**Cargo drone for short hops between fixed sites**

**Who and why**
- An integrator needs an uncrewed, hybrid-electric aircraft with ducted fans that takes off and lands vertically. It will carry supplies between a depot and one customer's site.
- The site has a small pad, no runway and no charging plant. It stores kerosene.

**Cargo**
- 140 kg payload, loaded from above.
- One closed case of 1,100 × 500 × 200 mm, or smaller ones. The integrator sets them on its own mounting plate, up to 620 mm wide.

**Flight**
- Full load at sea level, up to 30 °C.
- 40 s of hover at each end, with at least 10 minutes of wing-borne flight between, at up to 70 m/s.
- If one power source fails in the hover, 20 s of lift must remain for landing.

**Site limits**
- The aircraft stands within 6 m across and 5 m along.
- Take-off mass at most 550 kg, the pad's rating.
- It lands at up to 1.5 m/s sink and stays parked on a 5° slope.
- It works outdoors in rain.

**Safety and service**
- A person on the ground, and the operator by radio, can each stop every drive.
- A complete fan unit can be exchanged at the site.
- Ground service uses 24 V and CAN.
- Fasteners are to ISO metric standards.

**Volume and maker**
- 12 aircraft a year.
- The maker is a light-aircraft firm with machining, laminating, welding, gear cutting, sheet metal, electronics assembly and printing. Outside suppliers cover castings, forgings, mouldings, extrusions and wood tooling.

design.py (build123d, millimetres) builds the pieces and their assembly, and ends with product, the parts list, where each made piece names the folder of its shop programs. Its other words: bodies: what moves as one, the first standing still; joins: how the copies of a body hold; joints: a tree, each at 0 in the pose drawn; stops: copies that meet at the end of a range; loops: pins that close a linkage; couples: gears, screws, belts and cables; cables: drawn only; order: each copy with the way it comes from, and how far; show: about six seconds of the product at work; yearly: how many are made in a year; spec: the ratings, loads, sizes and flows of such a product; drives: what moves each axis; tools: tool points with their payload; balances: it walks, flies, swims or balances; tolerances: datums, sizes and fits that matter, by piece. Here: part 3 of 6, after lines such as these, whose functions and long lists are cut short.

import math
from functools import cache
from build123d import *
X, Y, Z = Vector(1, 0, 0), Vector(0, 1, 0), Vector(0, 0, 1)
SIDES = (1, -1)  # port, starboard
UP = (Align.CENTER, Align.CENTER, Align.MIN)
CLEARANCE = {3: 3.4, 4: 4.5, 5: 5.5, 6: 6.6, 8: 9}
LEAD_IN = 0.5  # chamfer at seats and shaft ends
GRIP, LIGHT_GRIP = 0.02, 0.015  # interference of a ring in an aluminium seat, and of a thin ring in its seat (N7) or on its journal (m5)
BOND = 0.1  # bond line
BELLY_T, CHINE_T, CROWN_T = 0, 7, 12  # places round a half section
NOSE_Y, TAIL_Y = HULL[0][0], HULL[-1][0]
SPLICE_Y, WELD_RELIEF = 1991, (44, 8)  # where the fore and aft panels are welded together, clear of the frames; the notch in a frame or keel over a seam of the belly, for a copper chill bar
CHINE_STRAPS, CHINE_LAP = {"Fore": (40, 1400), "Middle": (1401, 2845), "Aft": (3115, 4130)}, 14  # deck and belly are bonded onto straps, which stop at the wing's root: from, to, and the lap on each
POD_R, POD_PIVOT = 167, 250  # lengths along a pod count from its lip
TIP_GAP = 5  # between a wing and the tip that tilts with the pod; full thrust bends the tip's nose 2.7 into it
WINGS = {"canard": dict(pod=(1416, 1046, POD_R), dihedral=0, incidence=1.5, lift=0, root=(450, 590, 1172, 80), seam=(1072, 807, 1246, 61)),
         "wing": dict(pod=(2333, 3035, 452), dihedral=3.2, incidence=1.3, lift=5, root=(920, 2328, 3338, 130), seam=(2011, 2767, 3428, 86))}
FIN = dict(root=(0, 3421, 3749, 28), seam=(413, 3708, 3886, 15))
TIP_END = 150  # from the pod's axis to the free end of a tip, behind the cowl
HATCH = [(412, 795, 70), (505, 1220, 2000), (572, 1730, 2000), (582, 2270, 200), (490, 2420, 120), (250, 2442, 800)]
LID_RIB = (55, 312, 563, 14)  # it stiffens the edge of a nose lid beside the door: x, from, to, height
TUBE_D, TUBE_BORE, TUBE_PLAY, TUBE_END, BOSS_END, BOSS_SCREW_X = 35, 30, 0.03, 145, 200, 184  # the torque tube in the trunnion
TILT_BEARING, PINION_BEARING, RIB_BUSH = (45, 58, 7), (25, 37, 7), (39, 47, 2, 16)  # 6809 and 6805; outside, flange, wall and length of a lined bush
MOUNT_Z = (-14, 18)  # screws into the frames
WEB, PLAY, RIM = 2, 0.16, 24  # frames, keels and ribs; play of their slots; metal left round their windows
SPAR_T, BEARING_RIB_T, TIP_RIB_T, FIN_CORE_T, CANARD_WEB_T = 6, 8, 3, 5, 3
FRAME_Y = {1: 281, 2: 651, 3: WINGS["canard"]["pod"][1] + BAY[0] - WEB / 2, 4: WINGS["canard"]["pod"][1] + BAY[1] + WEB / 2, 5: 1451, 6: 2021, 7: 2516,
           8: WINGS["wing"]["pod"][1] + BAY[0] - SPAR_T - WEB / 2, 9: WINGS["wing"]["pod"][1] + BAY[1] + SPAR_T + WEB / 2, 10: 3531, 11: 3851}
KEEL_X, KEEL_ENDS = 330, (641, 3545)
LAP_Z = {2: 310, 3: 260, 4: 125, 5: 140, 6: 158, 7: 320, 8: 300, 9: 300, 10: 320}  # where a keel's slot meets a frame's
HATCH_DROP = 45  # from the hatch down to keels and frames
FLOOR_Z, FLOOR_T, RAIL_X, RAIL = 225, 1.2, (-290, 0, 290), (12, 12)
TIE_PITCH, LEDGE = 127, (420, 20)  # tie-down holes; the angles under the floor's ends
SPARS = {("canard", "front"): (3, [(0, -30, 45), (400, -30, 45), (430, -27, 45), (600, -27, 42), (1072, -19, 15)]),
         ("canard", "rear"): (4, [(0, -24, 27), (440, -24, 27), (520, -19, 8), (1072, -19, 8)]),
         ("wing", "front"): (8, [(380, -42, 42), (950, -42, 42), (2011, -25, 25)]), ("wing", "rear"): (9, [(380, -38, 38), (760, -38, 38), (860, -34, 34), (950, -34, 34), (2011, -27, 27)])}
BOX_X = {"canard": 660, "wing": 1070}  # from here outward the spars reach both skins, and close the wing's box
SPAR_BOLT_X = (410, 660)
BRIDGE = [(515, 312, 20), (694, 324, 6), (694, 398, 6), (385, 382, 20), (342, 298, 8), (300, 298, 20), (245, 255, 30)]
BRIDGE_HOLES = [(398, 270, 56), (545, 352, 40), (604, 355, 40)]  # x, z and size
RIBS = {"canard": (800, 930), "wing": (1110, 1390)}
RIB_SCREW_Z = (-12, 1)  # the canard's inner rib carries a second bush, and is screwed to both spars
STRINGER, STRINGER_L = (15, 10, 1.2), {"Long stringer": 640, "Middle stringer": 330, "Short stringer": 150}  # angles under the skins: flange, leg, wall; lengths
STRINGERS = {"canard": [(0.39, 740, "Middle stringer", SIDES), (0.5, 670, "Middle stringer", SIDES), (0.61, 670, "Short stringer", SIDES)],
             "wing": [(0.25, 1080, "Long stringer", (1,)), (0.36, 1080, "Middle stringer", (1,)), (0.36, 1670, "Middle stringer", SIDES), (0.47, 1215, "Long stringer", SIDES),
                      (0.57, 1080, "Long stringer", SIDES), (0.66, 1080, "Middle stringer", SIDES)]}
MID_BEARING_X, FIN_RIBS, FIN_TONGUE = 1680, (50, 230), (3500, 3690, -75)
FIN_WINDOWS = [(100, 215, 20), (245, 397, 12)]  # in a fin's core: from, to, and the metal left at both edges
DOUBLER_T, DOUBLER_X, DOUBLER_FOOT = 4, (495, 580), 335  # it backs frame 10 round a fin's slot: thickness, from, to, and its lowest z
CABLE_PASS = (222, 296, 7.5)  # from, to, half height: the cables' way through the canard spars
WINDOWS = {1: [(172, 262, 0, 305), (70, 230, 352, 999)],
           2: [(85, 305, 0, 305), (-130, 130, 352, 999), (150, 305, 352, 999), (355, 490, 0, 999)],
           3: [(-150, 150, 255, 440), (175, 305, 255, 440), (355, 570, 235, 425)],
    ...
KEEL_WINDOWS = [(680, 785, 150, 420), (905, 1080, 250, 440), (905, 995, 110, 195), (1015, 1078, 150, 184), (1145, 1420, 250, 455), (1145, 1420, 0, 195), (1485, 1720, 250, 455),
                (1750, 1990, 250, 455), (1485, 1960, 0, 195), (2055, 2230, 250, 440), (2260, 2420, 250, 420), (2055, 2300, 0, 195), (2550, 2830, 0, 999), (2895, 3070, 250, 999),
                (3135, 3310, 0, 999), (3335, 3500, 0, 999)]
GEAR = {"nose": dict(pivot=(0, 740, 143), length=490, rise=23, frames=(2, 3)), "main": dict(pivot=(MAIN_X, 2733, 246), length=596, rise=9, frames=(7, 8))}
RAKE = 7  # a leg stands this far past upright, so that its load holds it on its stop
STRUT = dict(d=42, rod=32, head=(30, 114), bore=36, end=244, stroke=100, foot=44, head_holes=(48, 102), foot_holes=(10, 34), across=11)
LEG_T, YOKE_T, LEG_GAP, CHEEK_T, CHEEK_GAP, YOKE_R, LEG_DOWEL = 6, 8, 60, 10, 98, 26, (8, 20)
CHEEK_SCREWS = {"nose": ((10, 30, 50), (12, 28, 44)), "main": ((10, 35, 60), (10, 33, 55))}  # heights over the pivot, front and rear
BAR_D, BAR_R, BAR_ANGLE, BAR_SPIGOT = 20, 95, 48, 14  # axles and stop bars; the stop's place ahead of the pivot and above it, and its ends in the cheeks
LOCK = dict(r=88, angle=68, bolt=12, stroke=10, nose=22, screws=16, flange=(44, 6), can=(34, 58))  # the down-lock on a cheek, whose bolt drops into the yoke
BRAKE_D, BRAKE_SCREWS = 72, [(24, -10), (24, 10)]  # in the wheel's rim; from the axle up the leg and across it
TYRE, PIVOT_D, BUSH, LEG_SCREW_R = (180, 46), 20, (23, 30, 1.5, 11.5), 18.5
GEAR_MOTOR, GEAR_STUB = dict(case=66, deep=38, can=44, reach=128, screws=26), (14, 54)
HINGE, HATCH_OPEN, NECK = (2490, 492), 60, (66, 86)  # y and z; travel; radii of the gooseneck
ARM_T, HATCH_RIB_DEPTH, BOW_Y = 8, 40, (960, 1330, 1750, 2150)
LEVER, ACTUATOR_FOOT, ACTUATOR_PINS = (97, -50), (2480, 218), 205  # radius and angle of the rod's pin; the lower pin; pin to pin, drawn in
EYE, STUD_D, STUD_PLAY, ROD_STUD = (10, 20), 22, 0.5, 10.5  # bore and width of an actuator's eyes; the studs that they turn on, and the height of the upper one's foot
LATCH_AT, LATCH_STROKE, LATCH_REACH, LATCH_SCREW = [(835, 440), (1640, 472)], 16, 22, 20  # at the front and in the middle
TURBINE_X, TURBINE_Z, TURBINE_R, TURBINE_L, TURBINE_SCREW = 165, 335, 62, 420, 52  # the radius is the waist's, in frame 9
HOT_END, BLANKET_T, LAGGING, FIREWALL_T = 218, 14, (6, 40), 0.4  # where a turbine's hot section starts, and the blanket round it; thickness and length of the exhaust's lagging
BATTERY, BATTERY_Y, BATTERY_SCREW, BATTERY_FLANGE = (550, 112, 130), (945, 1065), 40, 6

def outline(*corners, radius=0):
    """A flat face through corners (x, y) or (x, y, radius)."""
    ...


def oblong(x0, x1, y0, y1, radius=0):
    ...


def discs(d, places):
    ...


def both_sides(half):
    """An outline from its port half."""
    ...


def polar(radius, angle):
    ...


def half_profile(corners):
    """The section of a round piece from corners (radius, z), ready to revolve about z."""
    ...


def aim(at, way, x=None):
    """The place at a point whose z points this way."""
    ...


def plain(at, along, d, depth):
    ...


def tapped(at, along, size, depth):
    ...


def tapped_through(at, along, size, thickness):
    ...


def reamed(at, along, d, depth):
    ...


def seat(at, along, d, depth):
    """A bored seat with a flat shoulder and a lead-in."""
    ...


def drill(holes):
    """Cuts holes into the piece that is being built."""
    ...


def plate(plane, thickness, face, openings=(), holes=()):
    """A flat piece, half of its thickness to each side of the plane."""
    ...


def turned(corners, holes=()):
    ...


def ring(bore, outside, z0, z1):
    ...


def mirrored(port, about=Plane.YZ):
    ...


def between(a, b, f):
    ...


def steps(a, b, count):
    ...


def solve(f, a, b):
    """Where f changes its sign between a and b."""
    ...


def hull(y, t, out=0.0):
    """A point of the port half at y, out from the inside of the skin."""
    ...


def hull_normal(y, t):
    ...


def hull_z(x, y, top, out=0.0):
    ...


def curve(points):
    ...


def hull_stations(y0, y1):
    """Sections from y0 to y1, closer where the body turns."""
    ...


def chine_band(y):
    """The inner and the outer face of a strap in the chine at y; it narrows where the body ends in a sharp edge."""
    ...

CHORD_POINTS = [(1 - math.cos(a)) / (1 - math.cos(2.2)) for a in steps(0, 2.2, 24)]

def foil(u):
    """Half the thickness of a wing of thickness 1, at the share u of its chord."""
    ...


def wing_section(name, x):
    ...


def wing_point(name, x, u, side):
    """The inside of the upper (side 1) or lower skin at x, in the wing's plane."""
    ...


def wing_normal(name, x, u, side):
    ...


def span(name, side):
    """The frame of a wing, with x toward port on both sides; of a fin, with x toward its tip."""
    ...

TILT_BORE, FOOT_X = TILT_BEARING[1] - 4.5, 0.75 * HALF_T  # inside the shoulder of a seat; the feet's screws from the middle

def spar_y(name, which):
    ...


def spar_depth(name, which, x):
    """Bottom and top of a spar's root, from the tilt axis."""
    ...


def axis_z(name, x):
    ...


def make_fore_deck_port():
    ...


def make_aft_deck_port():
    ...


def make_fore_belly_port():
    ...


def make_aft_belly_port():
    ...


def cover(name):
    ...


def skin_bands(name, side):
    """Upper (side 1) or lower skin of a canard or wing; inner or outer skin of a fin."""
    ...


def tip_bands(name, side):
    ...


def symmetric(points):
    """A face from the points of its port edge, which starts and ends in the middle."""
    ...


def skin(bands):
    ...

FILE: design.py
@cache
def make_lid_rib():
    x, start, end, high = LID_RIB
    edge = curve([Vector(y, max(hull_z(x + s * WEB / 2, y, False, -BOND * 0.8) for s in SIDES)) for y in steps(start, end, 6)])
    with BuildSketch() as face:
        with BuildLine():
            add(edge)
            Polyline(edge @ 1, edge @ 1 + Y * 4, edge @ 0.85 + Y * high, edge @ 0.5 + Y * high, edge @ 0.15 + Y * high, edge @ 0 + Y * 4, edge @ 0)
        make_face()
    return plate(Plane.YZ, WEB, face.sketch)


def strap_plane(part, side=1):
    """y runs from end to end of a chine strap, and z out of the body."""
    a, b = (Vector(side * p.X, p.Y, p.Z) for p in (hull(y, CHINE_T) for y in CHINE_STRAPS[part]))
    along = Vector(b.X - a.X, b.Y - a.Y).normalized()
    return Plane(a, -Z * side, along.cross(Z) * side)


def strap_bands(part):
    plane = strap_plane(part)
    return [[[[plane.to_local_coords(p) for p in row] for row in chine_band(y)] for y in hull_stations(*CHINE_STRAPS[part])]]


@cache
def make_fore_chine_strap_port():
    return skin(strap_bands("Fore"))


@cache
def make_fore_chine_strap_starboard():
    return mirrored(make_fore_chine_strap_port())


@cache
def make_middle_chine_strap_port():
    return skin(strap_bands("Middle"))


@cache
def make_middle_chine_strap_starboard():
    return mirrored(make_middle_chine_strap_port())


@cache
def make_aft_chine_strap_port():
    return skin(strap_bands("Aft"))


@cache
def make_aft_chine_strap_starboard():
    return mirrored(make_aft_chine_strap_port())


@cache
def make_fore_deck_starboard():
    return mirrored(make_fore_deck_port())


@cache
def make_aft_deck_starboard():
    return mirrored(make_aft_deck_port())


@cache
def make_fore_belly_starboard():
    return mirrored(make_fore_belly_port())


@cache
def make_aft_belly_starboard():
    return mirrored(make_aft_belly_port())


@cache
def make_cargo_hatch():
    return cover("Cargo hatch")


@cache
def make_nose_panel():
    return cover("Nose panel")


@cache
def make_rear_panel():
    return cover("Rear panel")


@cache
def make_nose_door():
    return cover("Nose door")


@cache
def make_hexagon_cover_port():
    return cover("Hexagon cover")


@cache
def make_hexagon_cover_starboard():
    return mirrored(make_hexagon_cover_port())


@cache
def make_main_door_port():
    return cover("Main door")


@cache
def make_main_door_starboard():
    return mirrored(make_main_door_port())


@cache
def make_nose_lid_port():
    return cover("Nose lid")


@cache
def make_nose_lid_starboard():
    return mirrored(make_nose_lid_port())


@cache
def make_main_lid_port():
    return cover("Main lid")


@cache
def make_main_lid_starboard():
    return mirrored(make_main_lid_port())


@cache
def make_canard_upper_skin_port():
    return skin(skin_bands("canard", 1))


@cache
def make_canard_upper_skin_starboard():
    return mirrored(make_canard_upper_skin_port())


@cache
def make_canard_lower_skin_port():
    return skin(skin_bands("canard", -1))


@cache
def make_canard_lower_skin_starboard():
    return mirrored(make_canard_lower_skin_port())


@cache
def make_canard_tip_upper_skin_port():
    return skin(tip_bands("canard", 1))


@cache
def make_canard_tip_upper_skin_starboard():
    return mirrored(make_canard_tip_upper_skin_port())


@cache
def make_canard_tip_lower_skin_port():
    return skin(tip_bands("canard", -1))


@cache
def make_canard_tip_lower_skin_starboard():
    return mirrored(make_canard_tip_lower_skin_port())


@cache
def make_wing_upper_skin_port():
    return skin(skin_bands("wing", 1))


@cache
def make_wing_upper_skin_starboard():
    return mirrored(make_wing_upper_skin_port())


@cache
def make_wing_lower_skin_port():
    return skin(skin_bands("wing", -1))


@cache
def make_wing_lower_skin_starboard():
    return mirrored(make_wing_lower_skin_port())


@cache
def make_wing_tip_upper_skin_port():
    return skin(tip_bands("wing", 1))


@cache
def make_wing_tip_upper_skin_starboard():
    return mirrored(make_wing_tip_upper_skin_port())


@cache
def make_wing_tip_lower_skin_port():
    return skin(tip_bands("wing", -1))


@cache
def make_wing_tip_lower_skin_starboard():
    return mirrored(make_wing_tip_lower_skin_port())


@cache
def make_fin_inner_skin_port():
    return skin(skin_bands("fin", 1))


@cache
def make_fin_inner_skin_starboard():
    return mirrored(make_fin_inner_skin_port(), Plane.XY)


@cache
def make_fin_outer_skin_port():
    return skin(skin_bands("fin", -1))


@cache
def make_fin_outer_skin_starboard():
    return mirrored(make_fin_outer_skin_port(), Plane.XY)


# ---------------------------------------------------------------- frames and keels
def frame_face(y, bond=BOND / 2):
    """The inside of the body at y, less the bond line on both faces of the frame."""
    points = []
    for t in steps(BELLY_T, CROWN_T, 48):
        n = hull_normal(y, t)
        p = min((hull(y + s * WEB / 2, t, -bond) for s in SIDES), key=lambda p: p.X * n.X + p.Z * n.Z)
        points.append((p.X, p.Z))
    return symmetric(points)


def window(a, b, low, high, floor, roof):
    """A four-sided window from a to b, between two heights, that keeps a rim to floor(a) and roof(a)."""
    return outline((a, max(low, floor(a) + RIM)), (b, max(low, floor(b) + RIM)), (b, min(high, roof(b) - RIM)), (a, min(high, roof(a) - RIM)),
                   radius=min(14, (b - a) / 2 - 1, *((min(high, roof(v) - RIM) - max(low, floor(v) + RIM)) / 2.6 for v in (a, b))))


def hatch_edge(y):
    a, b = next((a, b) for a, b in zip(HATCH, HATCH[1:]) if y <= b[1])
    return between(a, b, (y - a[1]) / (b[1] - a[1]))[0]


def bridge_y(which):
    return 2 * FRAME_Y[SPARS["wing", which][0]] - spar_y("wing", which)


def spar_screws(name, which):
    """Where (x, z) screws pass through a spar and its frame, with their size."""
    drive = [((tilt_unit(name, side) * Pos(s * FOOT_X, 0, z)).position, 5) for side in SIDES for s in SIDES for z in MOUNT_Z]
    bolts = [((span(name, side) * Pos(side * x, 0, 0)).position, 8) for side in SIDES for x in SPAR_BOLT_X if name == "wing"]
    gear = [(p, 5) for p in cheek_screws(SPARS[name, which][0]) if name == "canard"]
    return [((p.X, p.Z), size) for p, size in drive + bolts + gear]


def frame_screws(k):
    spar = [key for key, (frame, _) in SPARS.items() if frame == k]
    screws = [*(spar_screws(*spar[0]) if spar else ()), *(((p.X, p.Z), 5) for p in cheek_screws(k) if k != 3)]
    return screws + [((p.X, p.Z), size) for p, size in unit_screws(k)]


def cable_passes(z):
    return [oblong(s * CABLE_PASS[0], s * CABLE_PASS[1], z - CABLE_PASS[2], z + CABLE_PASS[2], 6) for s in SIDES]


def weld_relief(at, belly):
    return oblong(at - WELD_RELIEF[0] / 2, at + WELD_RELIEF[0] / 2, 0, belly + WELD_RELIEF[1], 4)


def frame(k):
    y, slot = FRAME_Y[k], (WEB + PLAY) / 2
    belly, deck = (lambda x, top=top: hull_z(x, y, top) for top in (False, True))
    cuts = [window(s * a, s * b, low, high, belly, deck) if s > 0 else window(-b, -a, low, high, belly, deck) for a, b, low, high in WINDOWS[k] for s in (SIDES if a > 0 else (1,))]
    cuts += [hole for place, size in frame_screws(k) for hole in discs(CLEARANCE[size], [place])] + frame_cuts(k)
    cuts.append(weld_relief(0, belly(0)))
    if any(start < y < end for start, end in CHINE_STRAPS.values()):  # the deck comes down with its straps
        strap = [p for s in SIDES for p in chine_band(y + s * WEB / 2)[0]]
        cuts += [oblong(s * (min(p.X for p in strap) - 0.5), s * 1000, min(p.Z for p in strap) - 1, 600) for s in SIDES]
    if k in LAP_Z:
        cuts += [oblong(s * KEEL_X - slot, s * KEEL_X + slot, LAP_Z[k], 600) for s in SIDES]
    if k in (3, 4):
        cuts += cable_passes(axis_z("canard", 0))
    if HATCH[0][1] < y < HATCH[-1][1]:  # the hatch rests on the horns that are left at both sides
        edge, low = hatch_edge(y) - 20, deck(KEEL_X) - HATCH_DROP - 8
        cuts.append(outline(*both_sides([(edge - 25, low, 10), (edge, deck(edge) - 15, 10), (edge, 600, 0)])))
        if k > 3:
            cuts.append(oblong(-KEEL_X, KEEL_X, FLOOR_Z, 600))
    return plate(Plane.XZ, WEB, frame_face(y), cuts)


@cache
def make_frame_1():
    return frame(1)


@cache
def make_frame_2():
    return frame(2)


@cache
def make_frame_3():
    return frame(3)


@cache
def make_frame_4():
    return frame(4)


@cache
def make_frame_5():
    return frame(5)


@cache
def make_frame_6():
    return frame(6)


@cache
def make_frame_7():
    return frame(7)


@cache
def make_frame_8():
    return frame(8)


@cache
def make_frame_9():
    return frame(9)


@cache
def make_frame_10():
    return frame(10)


@cache
def make_frame_11():
    return frame(11)


@cache
def make_keel():
    belly, deck = (lambda y, top=top: (min if top else max)(hull_z(KEEL_X + s * WEB / 2, y, top, -BOND * 0.8) for s in SIDES) for top in (False, True))
    bottom, top = (curve([Vector(y, edge(y)) for y in steps(*KEEL_ENDS, 60)]) for edge in (belly, deck))
    front, back, slot = HATCH[0][1] - 22, HATCH[-1][1] + 14, (WEB + PLAY) / 2
    cuts = [outline((front, 600, 0), (front, deck(front) - HATCH_DROP, 10), *((y, deck(y) - HATCH_DROP, 500) for y in (1100, 1500, 2000)), (back, deck(back) - HATCH_DROP, 10), (back, 600, 0))]
    cuts += [oblong(FRAME_Y[k] - slot, FRAME_Y[k] + slot, 0, z) for k, z in LAP_Z.items()] + [window(*w, belly, deck) for w in KEEL_WINDOWS] + keel_cuts()
    cuts.append(weld_relief(SPLICE_Y, belly(SPLICE_Y)))
    for which in ("front", "rear"):
        y, z, (low, high) = spar_y("canard", which), axis_z("canard", 0), spar_depth("canard", which, KEEL_X)
        cuts.append(oblong(y - (SPAR_T + PLAY) / 2, y + (SPAR_T + PLAY) / 2, z + low - PLAY / 2, z + high + PLAY / 2))
        cuts.append(oblong(bridge_y(which) - SPAR_T / 2 - 3 * PLAY, bridge_y(which) + SPAR_T / 2 + 3 * PLAY, 0, LAP_Z[SPARS["wing", which][0]]))
    return plate(Plane.YZ, WEB, Face(Wire([bottom, Edge.make_line(bottom @ 1, top @ 1), top, Edge.make_line(top @ 0, bottom @ 0)])), cuts)


# ---------------------------------------------------------------- spars and ribs
def skin_height(name, x, y, thickness, side):
    """The inside of a skin over a web that stands at y, less the bond line."""
    front, back, _ = wing_section(name, x)
    return side * (min(side * wing_point(name, x, (y + s * thickness / 2 - front) / (back - front), side).Z for s in SIDES) - BOND * 0.8)


def box_edges(name, y, thickness):
    """The lower and the upper edge of a web, from the start of the box to the seam rib."""
    xs = steps(BOX_X[name], WINGS[name]["seam"][0] - BEARING_RIB_T - BOND / 2, 12)
    return [curve([Vector(x, skin_height(name, x, y, thickness, side)) for x in xs]) for side in (-1, 1)]


def lightening(name, y):
    """Round holes in a web, between its ribs."""
    holes, x = [], BOX_X[name] + 45
    while x < WINGS[name]["seam"][0] - 45:
        low, high = (skin_height(name, x, y, SPAR_T, side) for side in (-1, 1))
        if all(abs(x - rib) > 0.3 * (high - low) + 8 for rib in (*RIBS[name], MID_BEARING_X)):
            holes += discs(round(0.6 * (high - low)), [(x, round((low + high) / 2))])
            x += round(0.8 * (high - low)) - 10
        x += 10
    return holes


def rib_screw_holes():
    return discs(CLEARANCE[4], [(RIBS["canard"][0], z) for z in RIB_SCREW_Z])


def spar(name, which):
    """The canard's spars run from tip to tip; the wing's are bolted to their frames."""
    (*root, (tip, bottom, top)), y, to_wing = SPARS[name, which][1], spar_y(name, which), span(name, 1).inverse()
    screws = [((to_wing * Pos(x, 0, z)).position, size) for (x, z), size in spar_screws(name, which) if x > 0]
    cuts = [hole for p, size in screws for hole in discs(CLEARANCE[size], [(p.X, p.Z)])] + (cable_passes(0)[:1] + rib_screw_holes() if name == "canard" else [])
    lows, highs = ([(row[0], row[k]) for row in root] for k in (1, 2))
    with BuildSketch() as face:
        with BuildLine():
            if (name, which) == ("canard", "rear"):
                Polyline(*lows, (tip, bottom), (tip, top), *reversed(highs), close=True)
            else:
                low, high = box_edges(name, y, SPAR_T)
                add([low, high])
                Polyline(high @ 0, *reversed(highs), *lows, low @ 0)
                Polyline(low @ 1, ((low @ 1).X, bottom), (tip, bottom), (tip, top), ((high @ 1).X, top), high @ 1)
                cuts += lightening(name, y)
        make_face()
        add(cuts, mode=Mode.SUBTRACT)
        if name == "canard":
            mirror(about=Plane.YZ)
    return plate(Plane.XZ, SPAR_T, face.sketch)


CANARD_WEB_Y = spar_y("canard", "rear") + (SPAR_T + CANARD_WEB_T + BOND) / 2


@cache
def make_canard_web():
    """It takes the rear spar, which must pass a small hole in the belly, up to both skins."""
    low, high = box_edges("canard", CANARD_WEB_Y, CANARD_WEB_T)
    return plate(Plane.XZ, CANARD_WEB_T, Face(Wire([low, Edge.make_line(low @ 1, high @ 1), high, Edge.make_line(high @ 0, low @ 0)])), rib_screw_holes())


def bridge(which):
    """It lies on the other face of a wing spar's frame, and carries the bending from wing to wing."""
    foot = [(x, hull_z(x, bridge_y(which) + SPAR_T / 2, False) + 2, r) for x, r in ((200, 0), (380, 30))]
    holes = [hole for place, size in spar_screws("wing", which) if abs(place[0]) < BRIDGE[1][0] for hole in discs(CLEARANCE[size], [place])]
    holes += [hole for x, z, d in BRIDGE_HOLES for hole in discs(d, [(s * x, z) for s in SIDES])]
    return plate(Plane.XZ, SPAR_T, outline(*both_sides([*foot, *BRIDGE])), holes)


@cache
def make_front_wing_bridge():
    return bridge("front")


@cache
def make_rear_wing_bridge():
    return bridge("rear")


def rib_face(name, x, thickness):
    """The inside of the skins at x, less the bond line; it stops where the trailing edge gets too thin."""
    edges = []
    for side in SIDES:
        points = []
        for u in (u for u in CHORD_POINTS if u < 0.5 or wing_section(name, x)[2] * foil(u) > 1):
            n = wing_normal(name, x, u, side) if u else -Y
            p = min((wing_point(name, x + s * thickness / 2, u, side) for s in SIDES), key=lambda p: p.Y * n.Y + p.Z * n.Z) - n * (BOND * 0.8)
            points.append(Vector(p.Y, p.Z))
        edges.append(points)
    top, bottom = (curve(points) for points in edges)
    return Face(Wire([top, Edge.make_line(top @ 1, bottom @ 1), bottom, Edge.make_line(bottom @ 0, top @ 0)]))


def rib_windows(name, x, solid, rim=7, ends=(0, TAIL_Y)):
    """Windows between the stretches (y from, y to) that stay solid."""
    front, back, _ = wing_section(name, x)
    skin = lambda y, side: wing_point(name, x, (y - front) / (back - front), side).Z - side * rim
    stops, windows = [(front, front + 0.07 * (back - front)), *sorted(solid), (back - 0.22 * (back - front), back)], []
    for (_, start), (end, _) in zip(stops, stops[1:]):
        edges = steps(start, end + 10, math.ceil((end - start) / 110)) if end - start > 24 and ends[0] < start < ends[1] else []
        windows += [outline((a, skin(a, -1)), (b - 10, skin(b - 10, -1)), (b - 10, skin(b - 10, 1)), (a, skin(a, 1)), radius=4) for a, b in zip(edges, edges[1:])]
    return windows


@cache
def stringers(name, side=1):
    """Kind, skin and plane of each stringer, in its wing's frame: the plane lies on the heel of the angle, with y aft along the flange and z into the wing."""
    found = []
    for u, x, kind, levels in STRINGERS[name]:
        for level in levels:
            start = wing_point(name, x, u, level)
            middle = start + (wing_point(name, x + 1, u, level) - start).normalized() * (STRINGER_L[kind] / 2)
            at, along, inward = (Vector(side * v.X, v.Y, v.Z) for v in (middle, middle - start, -wing_normal(name, middle.X, u, level)))
            plane = Plane(at + inward * BOND, along * (-side * level), inward)
            found.append((kind, level, plane.shift_origin(plane.origin - plane.y_dir * (STRINGER[0] / 2))))
    return found


def crossing(kind, plane, x, y=0, z=0):
    """Where a line of a stringer passes the rib at x; None if it ends short of it."""
    p = plane.from_local_coords((0, y, z))
    run = (x - p.X) / plane.x_dir.X
    return p + plane.x_dir * run if abs(run) < STRINGER_L[kind] / 2 else None


def stringer_notches(name, x, thickness):
    (wide, high, wall), room = STRINGER, 0.3 + 0.17 * thickness
    seat_z = wall + 0.04 + 0.015 * thickness
    section = [(-room, -1), (wide + room, -1), (wide + room, seat_z), (wall + room, seat_z), (wall + room, high + 0.5), (-room, high + 0.5)]
    return [outline(*((p.Y, p.Z) for p in (crossing(kind, plane, x, *corner) for corner in section))) for kind, _, plane in stringers(name) if crossing(kind, plane, x) is not None]


def stringer(kind):
    return angle(STRINGER_L[kind], *STRINGER)


@cache
def make_long_stringer():
    return stringer("Long stringer")


@cache
def make_middle_stringer():
    return stringer("Middle stringer")

@cache
def make_short_stringer():
    return stringer("Short stringer")


def rib_seat(name):
    return [dict(seat((BEARING_RIB_T / 2, WINGS[name]["pod"][1], 0), -X, RIB_BUSH[0] - GRIP, BEARING_RIB_T), through=True)]


def rib_ends(name, x, part):
    """The middle of a rib stands between the spars, its nose and tail ahead of them and behind; the seam rib is whole, and sits on their tenons."""
    (start, end, _), front, rear, clear = wing_section(name, x), spar_y(name, "front"), spar_y(name, "rear"), (SPAR_T + BOND) / 2
    return {"nose": (start - 10, front - clear), "middle": (front + clear, rear - clear), "tail": (rear + clear, end), "whole": (start - 10, end)}[part]


RIB_TAPS = [tapped((0, y, z), way, 4, 16) for y, way in zip(rib_ends("canard", RIBS["canard"][0], "middle"), (Y, -Y)) for z in RIB_SCREW_Z]


def rib(name, x, part="middle", bearing=False, taps=()):
    thickness, y, (y0, y1) = BEARING_RIB_T if bearing else WEB, WINGS[name]["pod"][1], rib_ends(name, x, part)
    front, rear, solid = spar_y(name, "front"), spar_y(name, "rear"), 28 if taps else 14
    cuts = [notch for notch in stringer_notches(name, x, thickness) if y0 < notch.center().X < y1]
    cuts += rib_windows(name, x, [(y - 32, y + 32), (front - solid, front + solid), (rear - solid, rear + solid)], 7 + STRINGER[1] * bool(cuts), (y0, y1))
    cuts += [] if bearing else discs(TUBE_D + 4, [(y, 0)])
    for which, s in (("front", front), ("rear", rear)):
        _, low, high = SPARS[name, which][1][-1]
        cuts.append(oblong(s - (SPAR_T + PLAY) / 2, s + (SPAR_T + PLAY) / 2, low - PLAY / 2, high + PLAY / 2))
    with BuildSketch() as face:
        add(rib_face(name, x, thickness))
        add(oblong(y0, y1, -100, 100), mode=Mode.INTERSECT)
    return plate(Plane.YZ, thickness, face.sketch, [cut for cut in cuts if y0 < cut.center().X < y1], [*rib_seat(name), *taps] if bearing else ())


SEAM_RIB_X = {name: WINGS[name]["seam"][0] - BEARING_RIB_T / 2 for name in WINGS}
TIP_RIB_X = {name: (WINGS[name]["seam"][0] + TIP_GAP + TIP_RIB_T / 2, WINGS[name]["pod"][0] - BOSS_END - TIP_RIB_T / 2) for name in WINGS}
CLOSURE_X, FORMER_X = WINGS["wing"]["pod"][0] - TIP_END - 3, (*RIBS["wing"], MID_BEARING_X)


def tip_rib_seat(name):
    return [dict(seat((TIP_RIB_T / 2, WINGS[name]["pod"][1], 0), -X, TUBE_D, TIP_RIB_T), through=True)]


def tip_rib(name, x):
    y = WINGS[name]["pod"][1]
    return plate(Plane.YZ, TIP_RIB_T, rib_face(name, x, TIP_RIB_T), rib_windows(name, x, [(y - 34, y + 34)]), tip_rib_seat(name))


@cache
def make_tip_closure():
    """It closes the wing's tip behind the cowl."""
    return plate(Plane.YZ, WEB, rib_face("wing", CLOSURE_X, WEB), [oblong(2700, WINGS["wing"]["pod"][1] - POD_PIVOT + 458, -80, 80)])


def fin_core_edges(x):
    front, back, _ = wing_section("fin", x)
    return front + 0.2 * (back - front), back - 0.3 * (back - front)


@cache
def make_fin_core():
    """A swept plate whose tongue straddles frame 10 and its doubler."""
    (y0, y1, foot), tip, slot, y = FIN_TONGUE, FIN["seam"][0], (WEB + PLAY) / 2, FRAME_Y[10]
    root = 14
    face = outline((foot, y0), (root, y0), (root, fin_core_edges(root)[0]), (tip, fin_core_edges(tip)[0]), (tip, fin_core_edges(tip)[1]), (root, fin_core_edges(root)[1]), (-10, y1 - 25),
                   (foot, y1 - 110))
    cuts = [oblong(foot - 1, foot / 2, y - slot, y + slot + DOUBLER_T)]
    for start, end, rim in FIN_WINDOWS:
        (a, b), (c, d) = fin_core_edges(start), fin_core_edges(end)
        cuts.append(outline((start, a + rim), (end, c + rim), (end, d - rim), (start, b - rim), radius=15))
    return plate(Plane.XY, FIN_CORE_T, face, cuts)


def fin_socket(side):
    """The slot that a fin's core stands in, across frame 10 and its doubler."""
    ends = [(span("fin", side) * Pos(h, 0, w * (FIN_CORE_T / 2 + 2 * PLAY))).position for h, w in ((FIN_TONGUE[2] / 2, -1), (FIN_TONGUE[2] / 2, 1), (50, 1), (50, -1))]
    return outline(*((p.X, p.Z) for p in ends))


DOUBLER_Y = FRAME_Y[10] + (WEB + DOUBLER_T) / 2


@cache
def make_fin_doubler():
    """It is bonded to the back of frame 10, just under the deck; turned round, it serves the other fin."""
    top = [(x, hull_z(x, DOUBLER_Y + DOUBLER_T / 2, True) - 0.5, 2) for x in reversed(DOUBLER_X)]
    return plate(Plane.XZ, DOUBLER_T, outline(*((x, DOUBLER_FOOT, 25) for x in DOUBLER_X), *top), [fin_socket(1)])


FIN_RIB_X = (*FIN_RIBS, FIN["seam"][0] - WEB / 2)


def fin_rib(x):
    slot = oblong(fin_core_edges(x - WEB / 2)[0] - PLAY, fin_core_edges(x + WEB / 2)[1] + PLAY, -(FIN_CORE_T + PLAY) / 2, (FIN_CORE_T + PLAY) / 2)
    return plate(Plane.YZ, WEB, rib_face("fin", x, WEB), [slot])


@cache
def make_canard_front_spar():
    return spar("canard", "front")


@cache
def make_canard_rear_spar():
    return spar("canard", "rear")


@cache
def make_wing_front_spar():
    return spar("wing", "front")


@cache
def make_wing_rear_spar():
    return spar("wing", "rear")


@cache
def make_canard_inner_rib():
    return rib("canard", RIBS["canard"][0], bearing=True, taps=RIB_TAPS)


@cache
def make_canard_outer_rib():
    return rib("canard", RIBS["canard"][1])


@cache
def make_canard_seam_rib():
    return rib("canard", SEAM_RIB_X["canard"], "whole", bearing=True)


@cache
def make_canard_tip_inner_rib():
    return tip_rib("canard", TIP_RIB_X["canard"][0])


@cache
def make_canard_tip_outer_rib():
    return tip_rib("canard", TIP_RIB_X["canard"][1])


@cache
def make_wing_inner_rib():
    return rib("wing", RIBS["wing"][0])


@cache
def make_wing_outer_rib():
    return rib("wing", RIBS["wing"][1])


@cache
def make_wing_seam_rib():
    return rib("wing", SEAM_RIB_X["wing"], "whole", bearing=True)


@cache
def make_wing_tip_inner_rib():
    return tip_rib("wing", TIP_RIB_X["wing"][0])


@cache
def make_wing_tip_outer_rib():
    return tip_rib("wing", TIP_RIB_X["wing"][1])


@cache
def make_wing_bearing_rib():
    return rib("wing", MID_BEARING_X, bearing=True)


@cache
def make_wing_nose_rib_1():
    return rib("wing", FORMER_X[0], "nose")


@cache
def make_wing_nose_rib_2():
    return rib("wing", FORMER_X[1], "nose")


@cache
def make_wing_nose_rib_3():
    return rib("wing", FORMER_X[2], "nose")


@cache
def make_wing_tail_rib_1():
    return rib("wing", FORMER_X[0], "tail")


@cache
def make_wing_tail_rib_2():
    return rib("wing", FORMER_X[1], "tail")


@cache
def make_wing_tail_rib_3():
    return rib("wing", FORMER_X[2], "tail")


@cache
def make_fin_root_rib():
    return fin_rib(FIN_RIB_X[0])


@cache
def make_fin_middle_rib():
    return fin_rib(FIN_RIB_X[1])


@cache
def make_fin_tip_rib():
    return fin_rib(FIN_RIB_X[2])


# ---------------------------------------------------------------- cargo floor
FLOOR_ENDS, FLOOR_TOP = (FRAME_Y[3] + WEB / 2 + PLAY, FRAME_Y[7] - WEB / 2 - PLAY), FLOOR_Z + FLOOR_T
RAIL_ENDS = (FLOOR_ENDS[0] + 4, FLOOR_ENDS[1] - 24)


@cache
def make_floor():
    half, (front, back) = KEEL_X - (WEB + PLAY) / 2, FLOOR_ENDS
    face = outline(*both_sides([(half, front), (half, back - 62), (half - POST_T - 2, back - 62), (half - POST_T - 2, back)]))
    return plate(Plane.XY, FLOOR_T, face, floor_cuts())


def rail_holes():
    ys = [*(y + s * BATTERY_SCREW for y in BATTERY_Y for s in SIDES), *range(1200, round(RAIL_ENDS[1]), TIE_PITCH)]
    return [tapped_through((0, y, RAIL[1]), -Z, 6, RAIL[1]) for y in ys]


@cache
def make_cargo_rail():
    with BuildPart() as rail:
        extrude(oblong(-RAIL[0] / 2, RAIL[0] / 2, *RAIL_ENDS), amount=RAIL[1], dir=Z)
        drill(rail_holes())
    return rail.part


@cache
def make_floor_ledge():
    return angle(LEDGE[0], LEDGE[1], LEDGE[1])


# ---------------------------------------------------------------- landing gear, drawn about its pivot
LEGS = [("nose", 1), ("main", 1), ("main", -1)]
CHEEK_X, LEG_X, YOKE_X = (CHEEK_GAP + CHEEK_T) / 2, (LEG_GAP + LEG_T) / 2, (LEG_GAP + YOKE_T) / 2
LEG_SCREWS = [polar(LEG_SCREW_R, a) for a in (60, 180, 300)]
GEAR_MOTOR_SCREWS = [(a * GEAR_MOTOR["screws"], b * GEAR_MOTOR["screws"]) for a, b in ((-1, -1), (1, -1), (1, 1), (-1, 1))]


def pivot(name, side=1):
    x, y, z = GEAR[name]["pivot"]
    return Pos(side * x, y, z)


def forward(radius, angle):
    """(y, z) at an angle that rises from straight ahead."""
    return polar(radius, 180 - angle)


def travel(name):
    return GEAR[name]["rise"] + 90 + RAKE


def axle(name):
    return forward(GEAR[name]["length"], GEAR[name]["rise"])


def along_leg(name, u, v=0):
    """(y, z) of a place u down the stowed leg and v over it."""
    return Vector(*forward(u, GEAR[name]["rise"])) + Vector(*forward(v, GEAR[name]["rise"] + 90))


STOP_BAR_AT, LOCK_AT, STRUT_FOOT = forward(BAR_R, BAR_ANGLE), forward(LOCK["r"], LOCK["angle"]), STRUT["end"] + STRUT["stroke"]
LOCK_SCREWS = [(a * LOCK["screws"], b * LOCK["screws"]) for a in SIDES for b in SIDES]
# Each end of a strut has two screws a side on one diagonal, and two dowels, which take the moment, on the other: places (u, v).
HEAD_SCREWS, HEAD_DOWELS, FOOT_SCREWS, FOOT_DOWELS = ([(start + u, s * way * STRUT["across"]) for u, s in zip(STRUT[end], SIDES)]
                                                      for start, end in ((0, "head_holes"), (STRUT_FOOT, "foot_holes")) for way in SIDES)


def cheek_ends(name):
    """The faces that the cheeks are screwed to: a frame, or the spar that lies on it."""
    front, rear = GEAR[name]["frames"]
    return FRAME_Y[front] + WEB / 2 - GEAR[name]["pivot"][1], FRAME_Y[rear] - WEB / 2 - SPAR_T * (name == "nose") - GEAR[name]["pivot"][1]


def cheek_screws(k):
    """Where the cheeks' screws pass through frame k."""
    return [(pivot(name, side) * Pos(s * CHEEK_X, 0, z)).position for name, side in LEGS for frame, heights in zip(GEAR[name]["frames"], CHEEK_SCREWS[name]) if frame == k
            for s in SIDES for z in heights]


def cheek_holes(name):
    return [reamed((CHEEK_T / 2, 0, 0), -X, BUSH[0], CHEEK_T + 2), *(plain((CHEEK_T / 2, *p), -X, CLEARANCE[5], CHEEK_T) for p in GEAR_MOTOR_SCREWS),
            *(reamed((CHEEK_T / 2, *at), -X, d, CHEEK_T + 2) for at, d in ((STOP_BAR_AT, BAR_SPIGOT), (LOCK_AT, LOCK["nose"]))),
            *(tapped_through((CHEEK_T / 2, LOCK_AT[0] + y, LOCK_AT[1] + z), -X, 5, CHEEK_T) for y, z in LOCK_SCREWS),
            *(tapped((0, y, z), way, 5, 20) for y, way, heights in zip(cheek_ends(name), (Y, -Y), CHEEK_SCREWS[name]) for z in heights)]


@cache
def make_nose_cheek():
    front, back = cheek_ends("nose")
    face = outline((front, 0), (-40, -37, 12), (40, -37, 12), (back, 0), (back, 54), (-8, 107, 20), (-58, 107, 10), (front, 76))
    windows = [outline((40, -22), (102, 2), (102, 50), (40, 72), radius=8), outline((-4, 38), (28, 38), (28, 76), (-4, 88), radius=8)]
    return plate(Plane.YZ, CHEEK_T, face, windows, cheek_holes("nose"))


@cache
def make_main_cheek():
    front, back = cheek_ends("main")
    face = outline((front, -2), (-36, -33, 10), (36, -33, 10), (back, -2), (back, 64), (-8, 107, 20), (-60, 107, 10), (-88, 82, 40), (front, 70))
    windows = [outline((40, -19), (102, 2), (102, 58), (40, 78), radius=8), outline((-4, 38), (28, 38), (28, 80), (-4, 90), radius=8),
               outline((-116, -7), (-42, -19), (-42, 44), (-116, 64), radius=8), outline((-188, 5), (-126, -5), (-126, 66), (-188, 61), radius=8)]
    return plate(Plane.YZ, CHEEK_T, face, windows, cheek_holes("main"))


PIVOT_SPIGOT, DOWN = 26, 90 + RAKE  # from the leg to straight ahead, with the gear down
YOKE_HOLES = [dict(seat((0, 0, YOKE_T / 2), -Z, PIVOT_SPIGOT, YOKE_T), through=True), *(plain((*p, YOKE_T / 2), -Z, CLEARANCE[5], YOKE_T) for p in LEG_SCREWS),
              *(plain((*p, YOKE_T / 2), -Z, CLEARANCE[8], YOKE_T) for p in HEAD_SCREWS), *(reamed((*p, YOKE_T / 2), -Z, LEG_DOWEL[0], YOKE_T + 2) for p in HEAD_DOWELS),
              plain((*polar(LOCK["r"], LOCK["angle"] + DOWN), YOKE_T / 2), -Z, LOCK["bolt"] + 0.5, YOKE_T)]


@cache
def make_leg_yoke():
    """x runs down the leg. It holds the head of the shock strut. With the gear down, the stop bar lies in the notch of its heel, and the lock's bolt in the hole beside it."""
    heel = lambda r, off: tuple(Vector(r, off).rotate(Axis.Z, BAR_ANGLE + DOWN))[:2]
    end, half = STRUT["head"][1], STRUT["d"] / 2
    face = outline((*heel(51, 4), 60), (*heel(BAR_R + 15, 4), 2), (*heel(BAR_R + 18, 22), 8), (-105, 8, 14), (-22, -YOKE_R - 1, 60), (end, -half, 8), (end, half, 8))
    return plate(Plane.XY, YOKE_T, face, discs(BAR_D + 0.04, [heel(BAR_R, -0.02)]) + [oblong(58, 92, -8, 8, 7.5)], YOKE_HOLES)


def leg_holes(name):
    length, at = GEAR[name]["length"], lambda u, v=0: (LEG_T / 2, *tuple(along_leg(name, u, v))[:2])
    return [*(plain(at(*p), -X, CLEARANCE[8], LEG_T) for p in ((length, 0), *FOOT_SCREWS)), *(reamed(at(*p), -X, LEG_DOWEL[0], LEG_T + 2) for p in FOOT_DOWELS),
            *(plain(at(length - u, v), -X, CLEARANCE[5], LEG_T) for u, v in BRAKE_SCREWS)]


def leg_plate(name, x):
    """A side of the fork on the strut's foot. Its lower edge carries the door, and its tail passes under the yoke when the strut closes."""
    (px, py, pz), length, half, rim = GEAR[name]["pivot"], GEAR[name]["length"], STRUT["d"] / 2, 9
    at, under = (lambda u, v: along_leg(name, u, v)), -YOKE_R - 2
    door = lambda y: max(hull_z(px + x + s * LEG_T / 2, py + y, False, -BOND * 0.8) for s in SIDES) - pz
    below = lambda u, rise: solve(lambda v: at(u, v).Y - door(at(u, v).X) - rise, 0, -260)
    tail, toe = at(solve(lambda u: below(u, 4) - under, -90, 90), under), at(length + 16, below(length + 16, 0))
    with BuildSketch() as side:
        with BuildLine():
            edge = curve([Vector(y, door(y)) for y in steps(toe.X, tail.X, 12)])
            add(edge)
            Polyline(edge @ 1, tail, at(STRUT_FOOT - 24, under), at(STRUT_FOOT, 4 - half), at(STRUT_FOOT, half), at(STRUT_FOOT + STRUT["foot"], half), at(length + 6, 18), at(length + 16, 6), edge @ 0)
        make_face()
    posts = steps(110, length + 16, 4)
    windows = [outline(*((p.X, p.Y) for p in (at(a, under - rim * (a < STRUT_FOOT)), at(b - rim, under - rim * (a < STRUT_FOOT)), at(b - rim, below(b - rim, rim)), at(a, below(a, rim)))), radius=6)
               for a, b in zip(posts, posts[1:])]
    return plate(Plane.YZ, LEG_T, side.sketch, windows, leg_holes(name))


@cache
def make_nose_leg_plate():
    return leg_plate("nose", LEG_X)


@cache
def make_main_leg_inner_plate():
    return leg_plate("main", -LEG_X)


@cache
def make_main_leg_outer_plate():
    return leg_plate("main", LEG_X)


STRUT_TAP, DOWEL_PLAY = 13, 0.1  # the play takes the scatter between two dowels, and a retainer fills it


def strut_lug(start, end, screws, dowels, plate_t):
    """The square end of a shock strut, with tapped holes and dowel holes in both sides; z runs down the leg."""
    with BuildPart() as lug:
        extrude(Pos(0, 0, start) * oblong(-LEG_GAP / 2, LEG_GAP / 2, -STRUT["d"] / 2 - 0.5, STRUT["d"] / 2 + 0.5, 4), amount=end - start, dir=Z)
        for places, d, depth in ((screws, 8, STRUT_TAP + YOKE_T - plate_t), (dowels, LEG_DOWEL[0] + DOWEL_PLAY, LEG_DOWEL[1] - plate_t + 0.5)):
            with Locations(*(aim((s * LEG_GAP / 2, v, u), -X * s) for s in SIDES for u, v in places)):
                Cylinder(d / 2, depth, align=UP, mode=Mode.SUBTRACT)
    return lug.part


@cache
def make_strut_cylinder():
    with BuildPart() as cylinder:
        add(strut_lug(*STRUT["head"], HEAD_SCREWS, HEAD_DOWELS, YOKE_T))
        with Locations((0, 0, STRUT["head"][1])):
            Cylinder(STRUT["d"] / 2, STRUT["end"] - STRUT["head"][1], align=UP)
        with Locations((0, 0, STRUT["bore"])):
            Cylinder(STRUT["rod"] / 2 + 0.05, STRUT["end"], align=UP, mode=Mode.SUBTRACT)
    return cylinder.part


@cache
def make_strut_rod():
    with BuildPart() as rod:
        add(strut_lug(STRUT_FOOT, STRUT_FOOT + STRUT["foot"], FOOT_SCREWS, FOOT_DOWELS, LEG_T))
        add(ring(STRUT["rod"] - 6, STRUT["rod"], STRUT["bore"] + STRUT["stroke"] + 1, STRUT_FOOT))
    return rod.part


PIVOT_END = CHEEK_GAP / 2 + CHEEK_T
PIVOT_SIDE = [(PIVOT_D / 2 - LEAD_IN, PIVOT_END), (PIVOT_D / 2 - 0.03, PIVOT_END - LEAD_IN), (PIVOT_D / 2 - 0.03, CHEEK_GAP / 2 - BUSH[2] - 0.1), (PIVOT_SPIGOT / 2 - LEAD_IN, CHEEK_GAP / 2 - BUSH[2] - 0.1),
              (PIVOT_SPIGOT / 2 - 0.02, CHEEK_GAP / 2 - BUSH[2] - 1), (PIVOT_SPIGOT / 2 - 0.02, LEG_GAP / 2), (24, LEG_GAP / 2)]
PIVOT_STUB = [(GEAR_STUB[0] / 2 - LEAD_IN, PIVOT_END + GEAR_STUB[1]), (GEAR_STUB[0] / 2 - 0.02, PIVOT_END + GEAR_STUB[1] - LEAD_IN), (GEAR_STUB[0] / 2 - 0.02, PIVOT_END)]
GEAR_PIN_Z = GEAR_MOTOR["deep"] + 8
PIVOT_HOLES = [*(tapped((*p, s * LEG_GAP / 2), -Z * s, 5, 16) for s in SIDES for p in LEG_SCREWS), reamed((-GEAR_STUB[0] / 2, 0, PIVOT_END + GEAR_PIN_Z), X, 5, GEAR_STUB[0] + 2)]


@cache
def make_leg_pivot():
    """z runs toward the gear motor, and x down the leg."""
    return turned([(0, PIVOT_STUB[0][1]), *PIVOT_STUB, *PIVOT_SIDE, *((r, -z) for r, z in reversed(PIVOT_SIDE)), (0, -PIVOT_END)], PIVOT_HOLES)


def bar_profile(length):
    return [(BAR_D / 2 - LEAD_IN, length / 2), (BAR_D / 2, length / 2 - LEAD_IN), (BAR_D / 2, LEAD_IN - length / 2), (BAR_D / 2 - LEAD_IN, -length / 2)]


def bar_holes(length):
    return [tapped((0, 0, s * length / 2), -Z * s, 8, 16) for s in SIDES]


@cache
def make_wheel_axle():
    return turned([(0, LEG_GAP / 2), *bar_profile(LEG_GAP), (0, -LEG_GAP / 2)], bar_holes(LEG_GAP))


STOP_BAR_END = [(BAR_SPIGOT / 2 - LEAD_IN, PIVOT_END - LEAD_IN), (BAR_SPIGOT / 2 + 0.02, PIVOT_END - 2), (BAR_SPIGOT / 2 + 0.02, CHEEK_GAP / 2), (BAR_D / 2, CHEEK_GAP / 2)]


@cache
def make_stop_bar():
    """Its ends are pressed into the cheeks."""
    return turned([(0, STOP_BAR_END[0][1]), *STOP_BAR_END, *((r, -z) for r, z in reversed(STOP_BAR_END)), (0, -STOP_BAR_END[0][1])])


LOCK_NOSE = PIVOT_END - LEG_GAP / 2 - YOKE_T - 1


@cache
def make_lock_case():
    """z = 0 is its flange; its nose passes the cheek, and guides the bolt up to the yoke."""
    (wide, thick), (d, long) = LOCK["flange"], LOCK["can"]
    with BuildPart() as case:
        with BuildSketch():
            RectangleRounded(wide, wide, 5)
            add(discs(CLEARANCE[5], LOCK_SCREWS), mode=Mode.SUBTRACT)
        extrude(amount=thick)
        Cylinder(d / 2, long, align=UP)
        revolve(half_profile([(0, 0), (LOCK["nose"] / 2 - 0.01, 0), (LOCK["nose"] / 2 - 0.01, LEAD_IN - LOCK_NOSE), (LOCK["nose"] / 2 - LEAD_IN, -LOCK_NOSE), (0, -LOCK_NOSE)]), Axis.Z)
        with Locations((0, 0, -LOCK_NOSE)):
            Cylinder(LOCK["bolt"] / 2 + 0.03, LOCK_NOSE + 25 + LOCK["stroke"], align=UP, mode=Mode.SUBTRACT)
    return case.part


@cache
def make_lock_bolt():
    r, tip = LOCK["bolt"] / 2, -LOCK_NOSE - 1 - YOKE_T
    return turned([(0, tip), (r - 1, tip), (r, tip + 2), (r, 25), (0, 25)])


@cache
def make_wheel_brake():
    """It lies in the rim, against the fork; springs apply it."""
    return turned([(16.2, 6.05), (BRAKE_D / 2, 6.05), (BRAKE_D / 2, LEG_GAP / 2), (16.2, LEG_GAP / 2)], [plain((*p, LEG_GAP / 2), -Z, 5, 12) for p in BRAKE_SCREWS])


@cache
def make_wheel_hub():
    """A split rim on two sealed ball bearings."""
    half = [(BAR_D / 2 + 0.03, LEG_GAP / 2 - 0.2), (16, LEG_GAP / 2 - 0.2), (16, 6), (38, 6), (40, 17), (46, 17)]
    return turned([*half, *((r, -z) for r, z in reversed(half))])


@cache
def make_tyre():
    r, half = TYRE[0] / 2, TYRE[1] / 2
    return turned([(46, -17), (60, -half, 10), (r, -half, 20), (r, half, 20), (60, half, 10), (46, 17)])


@cache
def make_gear_motor():
    """z = 0 is its flange; the motor stands up along y."""
    m = GEAR_MOTOR
    with BuildPart() as case:
        with BuildSketch():
            RectangleRounded(m["case"], m["case"], 8)
        extrude(amount=m["deep"])
        with Locations(aim((0, m["case"] / 2 - 1, m["can"] / 2 + 1), Y)):
            Cylinder(m["can"] / 2, m["reach"] - m["case"] / 2 + 1, align=UP)
        with Locations(aim((0, m["reach"] - 14, m["can"] - 1), Z)):
            Cylinder(6, 8, align=UP)
        Cylinder(12.1, m["deep"], align=UP, mode=Mode.SUBTRACT)
        with Locations(*GEAR_MOTOR_SCREWS):
            Cylinder(2.5, 13, align=UP, mode=Mode.SUBTRACT)
    return case.part


@cache
def make_gear_motor_hub():
    with BuildPart() as hub:
        add(ring(GEAR_STUB[0], 24, 1, GEAR_STUB[1]))
        with Locations(aim((0, 0, GEAR_PIN_Z), X)):
            Cylinder(2.5, 30, mode=Mode.SUBTRACT)
    return hub.part


# ---------------------------------------------------------------- cargo hatch
KEEL_OUT, KEEL_IN = KEEL_X + WEB / 2, KEEL_X - WEB / 2
ARM_X = KEEL_OUT + 2.1 + ARM_T / 2
HATCH_RIB_X = ARM_X + (ARM_T + WEB) / 2 + 0.05
ROD_PIN = tuple(h + f for h, f in zip(HINGE, forward(*LEVER)))
STUD_TOP = ARM_X + ARM_T / 2 + ROD_STUD  # the face beside an actuator's eye
ACTUATOR_X, FOOT_STUD = STUD_TOP + (EYE[1] + STUD_PLAY) / 2, STUD_TOP - KEEL_OUT
POST_T = 12


def under_hatch(x, thickness, y0, y1):
    """The edge (y, z) that lies against the hatch."""
    return curve([Vector(y, min(hull_z(x + s * thickness / 2, y, True, -BOND * 0.8) for s in SIDES)) for y in steps(y0, y1, max(round((y1 - y0) / 50), 4))])


ARM_HOLES = [reamed((ARM_T / 2, *HINGE), -X, 10.03, ARM_T + 2), tapped_through((ARM_T / 2, *ROD_PIN), -X, 6, ARM_T)]


@cache
def make_hatch_arm():
    """A gooseneck, which swings round the edge of the deck."""
    at = lambda radius, angle: Vector(*HINGE) + Vector(*forward(radius, angle))
    edge, (inner, outer), spoke = under_hatch(ARM_X, ARM_T, 2230, HINGE[0] - NECK[0] - 6), NECK, -68
    side = Vector(*forward(9, spoke + 90))
    with BuildSketch() as arm:
        with BuildLine():
            add(edge)
            Line(edge @ 1, at(inner, 0))
            ThreePointArc(at(inner, 0), at(inner, -30), at(inner, spoke + 8))
            Polyline(at(inner, spoke + 8), at(0, 0) + side, at(0, 0) - side, at(outer, spoke - 6))
            ThreePointArc(at(outer, spoke - 6), at(outer, -45), at(outer, -22))
            Polyline(at(outer, -22), (2340, (edge @ 0).Y - HATCH_RIB_DEPTH), (2230, (edge @ 0).Y - 30), edge @ 0)
        make_face()
        add(discs(24, [HINGE]) + discs(28, [ROD_PIN]))
    return plate(Plane.YZ, ARM_T, arm.sketch, holes=ARM_HOLES)


POST_HOLES = [tapped_through((POST_T / 2, *HINGE), -X, 8, POST_T), tapped_through((POST_T / 2, *ACTUATOR_FOOT), -X, 6, POST_T)]


@cache
def make_hinge_post():
    """It takes the actuator's push back to the hinge."""
    (y0, z0), (y1, z1) = ACTUATOR_FOOT, HINGE
    return plate(Plane.YZ, POST_T, outline((y0 - 13, z0 - 13), (y0 + 13, z0 - 13), (y1 + 13, z1 + 13), (y1 - 13, z1 + 13), radius=8), holes=POST_HOLES)


@cache
def make_hatch_rib():
    edge, slot, ((y, z), (mid_y, mid_z)) = under_hatch(HATCH_RIB_X, WEB, HATCH[0][1] + 12, 2380), (WEB + PLAY) / 2, LATCH_AT
    low = lambda y: hull_z(HATCH_RIB_X, y, True) - HATCH_RIB_DEPTH
    with BuildSketch() as rib:
        with BuildLine():
            add(edge)
            Polyline(edge @ 1, *((v, low(v)) for v in (2380, 2000, mid_y + 70)), (mid_y + 14, mid_z - 16), (mid_y - 14, mid_z - 16), *((v, low(v)) for v in (mid_y - 70, 1330, 1100, y + 34)),
                     (y + 14, z - 16), (y - 14, z - 16), ((edge @ 0).X, z + 20), edge @ 0)
        make_face()
    cuts = discs(11.5, LATCH_AT) + [oblong(v - slot, v + slot, low(v) + HATCH_RIB_DEPTH / 2, 600) for v in BOW_Y]
    return plate(Plane.YZ, WEB, rib.sketch, cuts)


def bow(y):
    """A cross member under the hatch, slotted over its ribs."""
    half, slot = hatch_edge(y) - 30, (WEB + PLAY) / 2
    top = lambda x: min(hull_z(x, y + s * WEB / 2, True, -BOND * 0.8) for s in SIDES)
    edge, lap = curve([Vector(x, top(x)) for x in steps(-half, half, 20)]), hull_z(HATCH_RIB_X, y, True) - HATCH_RIB_DEPTH / 2
    with BuildSketch() as face:
        with BuildLine():
            add(edge)
            Polyline(edge @ 1, (half, top(half) - 8), (KEEL_X + 30, top(KEEL_X) - 36), (0, top(0) - 36), (-KEEL_X - 30, top(KEEL_X) - 36), (-half, top(half) - 8), edge @ 0)
        make_face()
    return plate(Plane.XZ, WEB, face.sketch, [oblong(s * HATCH_RIB_X - slot, s * HATCH_RIB_X + slot, 0, lap) for s in SIDES])


@cache
def make_hatch_bow_1():
    return bow(BOW_Y[0])


@cache
def make_hatch_bow_2():
    return bow(BOW_Y[1])


@cache
def make_hatch_bow_3():
    return bow(BOW_Y[2])


@cache
def make_hatch_bow_4():
    return bow(BOW_Y[3])


@cache
def make_actuator_housing():
    """The lower pin is the origin and lies along y; the rod points to +z, and the motor lies at -x."""
    with BuildPart() as housing:
        with BuildSketch(Plane.XY.offset(14)):
            with Locations((-19, 0)):
                SlotCenterToCenter(38, 44)
        extrude(amount=30)
        Box(20, 20, 14, align=UP)
        with Locations(aim((0, 0, 0), Y)):
            Cylinder(10, EYE[1])
            Cylinder(EYE[0] / 2 + 0.1, EYE[1], mode=Mode.SUBTRACT)
        with Locations((-34, 0, 9)):
            Cylinder(5, 12)
        with Locations((-38, 0, 44)):
            Cylinder(17, 58, align=UP)
        revolve(half_profile([(10.15, 44), (16.5, 44), (16.5, 174), (18, 174), (18, 188), (10.15, 188)]), Axis.Z)
    return housing.part


@cache
def make_actuator_rod():
    with BuildPart() as rod:
        revolve(half_profile([(0, 44), (10, 44), (10, ACTUATOR_PINS + 10), (8, ACTUATOR_PINS + 12), (0, ACTUATOR_PINS + 12)]), Axis.Z)
        with Locations(aim((0, 0, ACTUATOR_PINS), Y)):
            Cylinder(EYE[0] / 2 + 0.1, EYE[1] + 2, mode=Mode.SUBTRACT)
    return rod.part


def stud_profile(foot):
    """From the free end of the journal, which is z = 0, to the foot."""
    r, long = EYE[0] / 2, EYE[1] + STUD_PLAY
    return [(r - 0.3, 0), (r, -0.3), (r, -long), (STUD_D / 2 - LEAD_IN, -long), (STUD_D / 2, -long - LEAD_IN), (STUD_D / 2, -long - foot)]


def stud(foot):
    """A screw through it clamps its broad foot, so that the screw isn't bent."""
    profile = stud_profile(foot)
    return turned([(CLEARANCE[6] / 2, 0), *profile, (CLEARANCE[6] / 2, profile[-1][1])])


@cache
def make_actuator_foot_stud():
    return stud(FOOT_STUD)


@cache
def make_actuator_rod_stud():
    return stud(ROD_STUD)


@cache
def make_latch_case():
    """z = 0 is its flange; the bolt points to -z."""
    with BuildPart() as case:
        with BuildSketch():
            SlotOverall(2 * LATCH_SCREW + 14, 26)
        extrude(amount=12)
        Cylinder(13, 60, align=UP)
        Cylinder(5.05, 30 + LATCH_STROKE, align=UP, mode=Mode.SUBTRACT)
        with Locations((-LATCH_SCREW, 0), (LATCH_SCREW, 0)):
            Cylinder(2, 12, align=UP, mode=Mode.SUBTRACT)
    return case.part


@cache
def make_latch_bolt():
    return turned([(0, -LATCH_REACH), (3, -LATCH_REACH), (5, 4 - LATCH_REACH), (5, 30), (0, 30)])


# ---------------------------------------------------------------- power and avionics
TURBINE_SCREWS = [(a * TURBINE_SCREW, b * TURBINE_SCREW) for a in SIDES for b in SIDES]
ELBOW_R, PIPE_LAP, CRADLE_R = 80, 14, TURBINE_R + BLANKET_T
PHASE_X, PHASE_Z, FUEL_Z = (-17, 0, 17), 44, -52
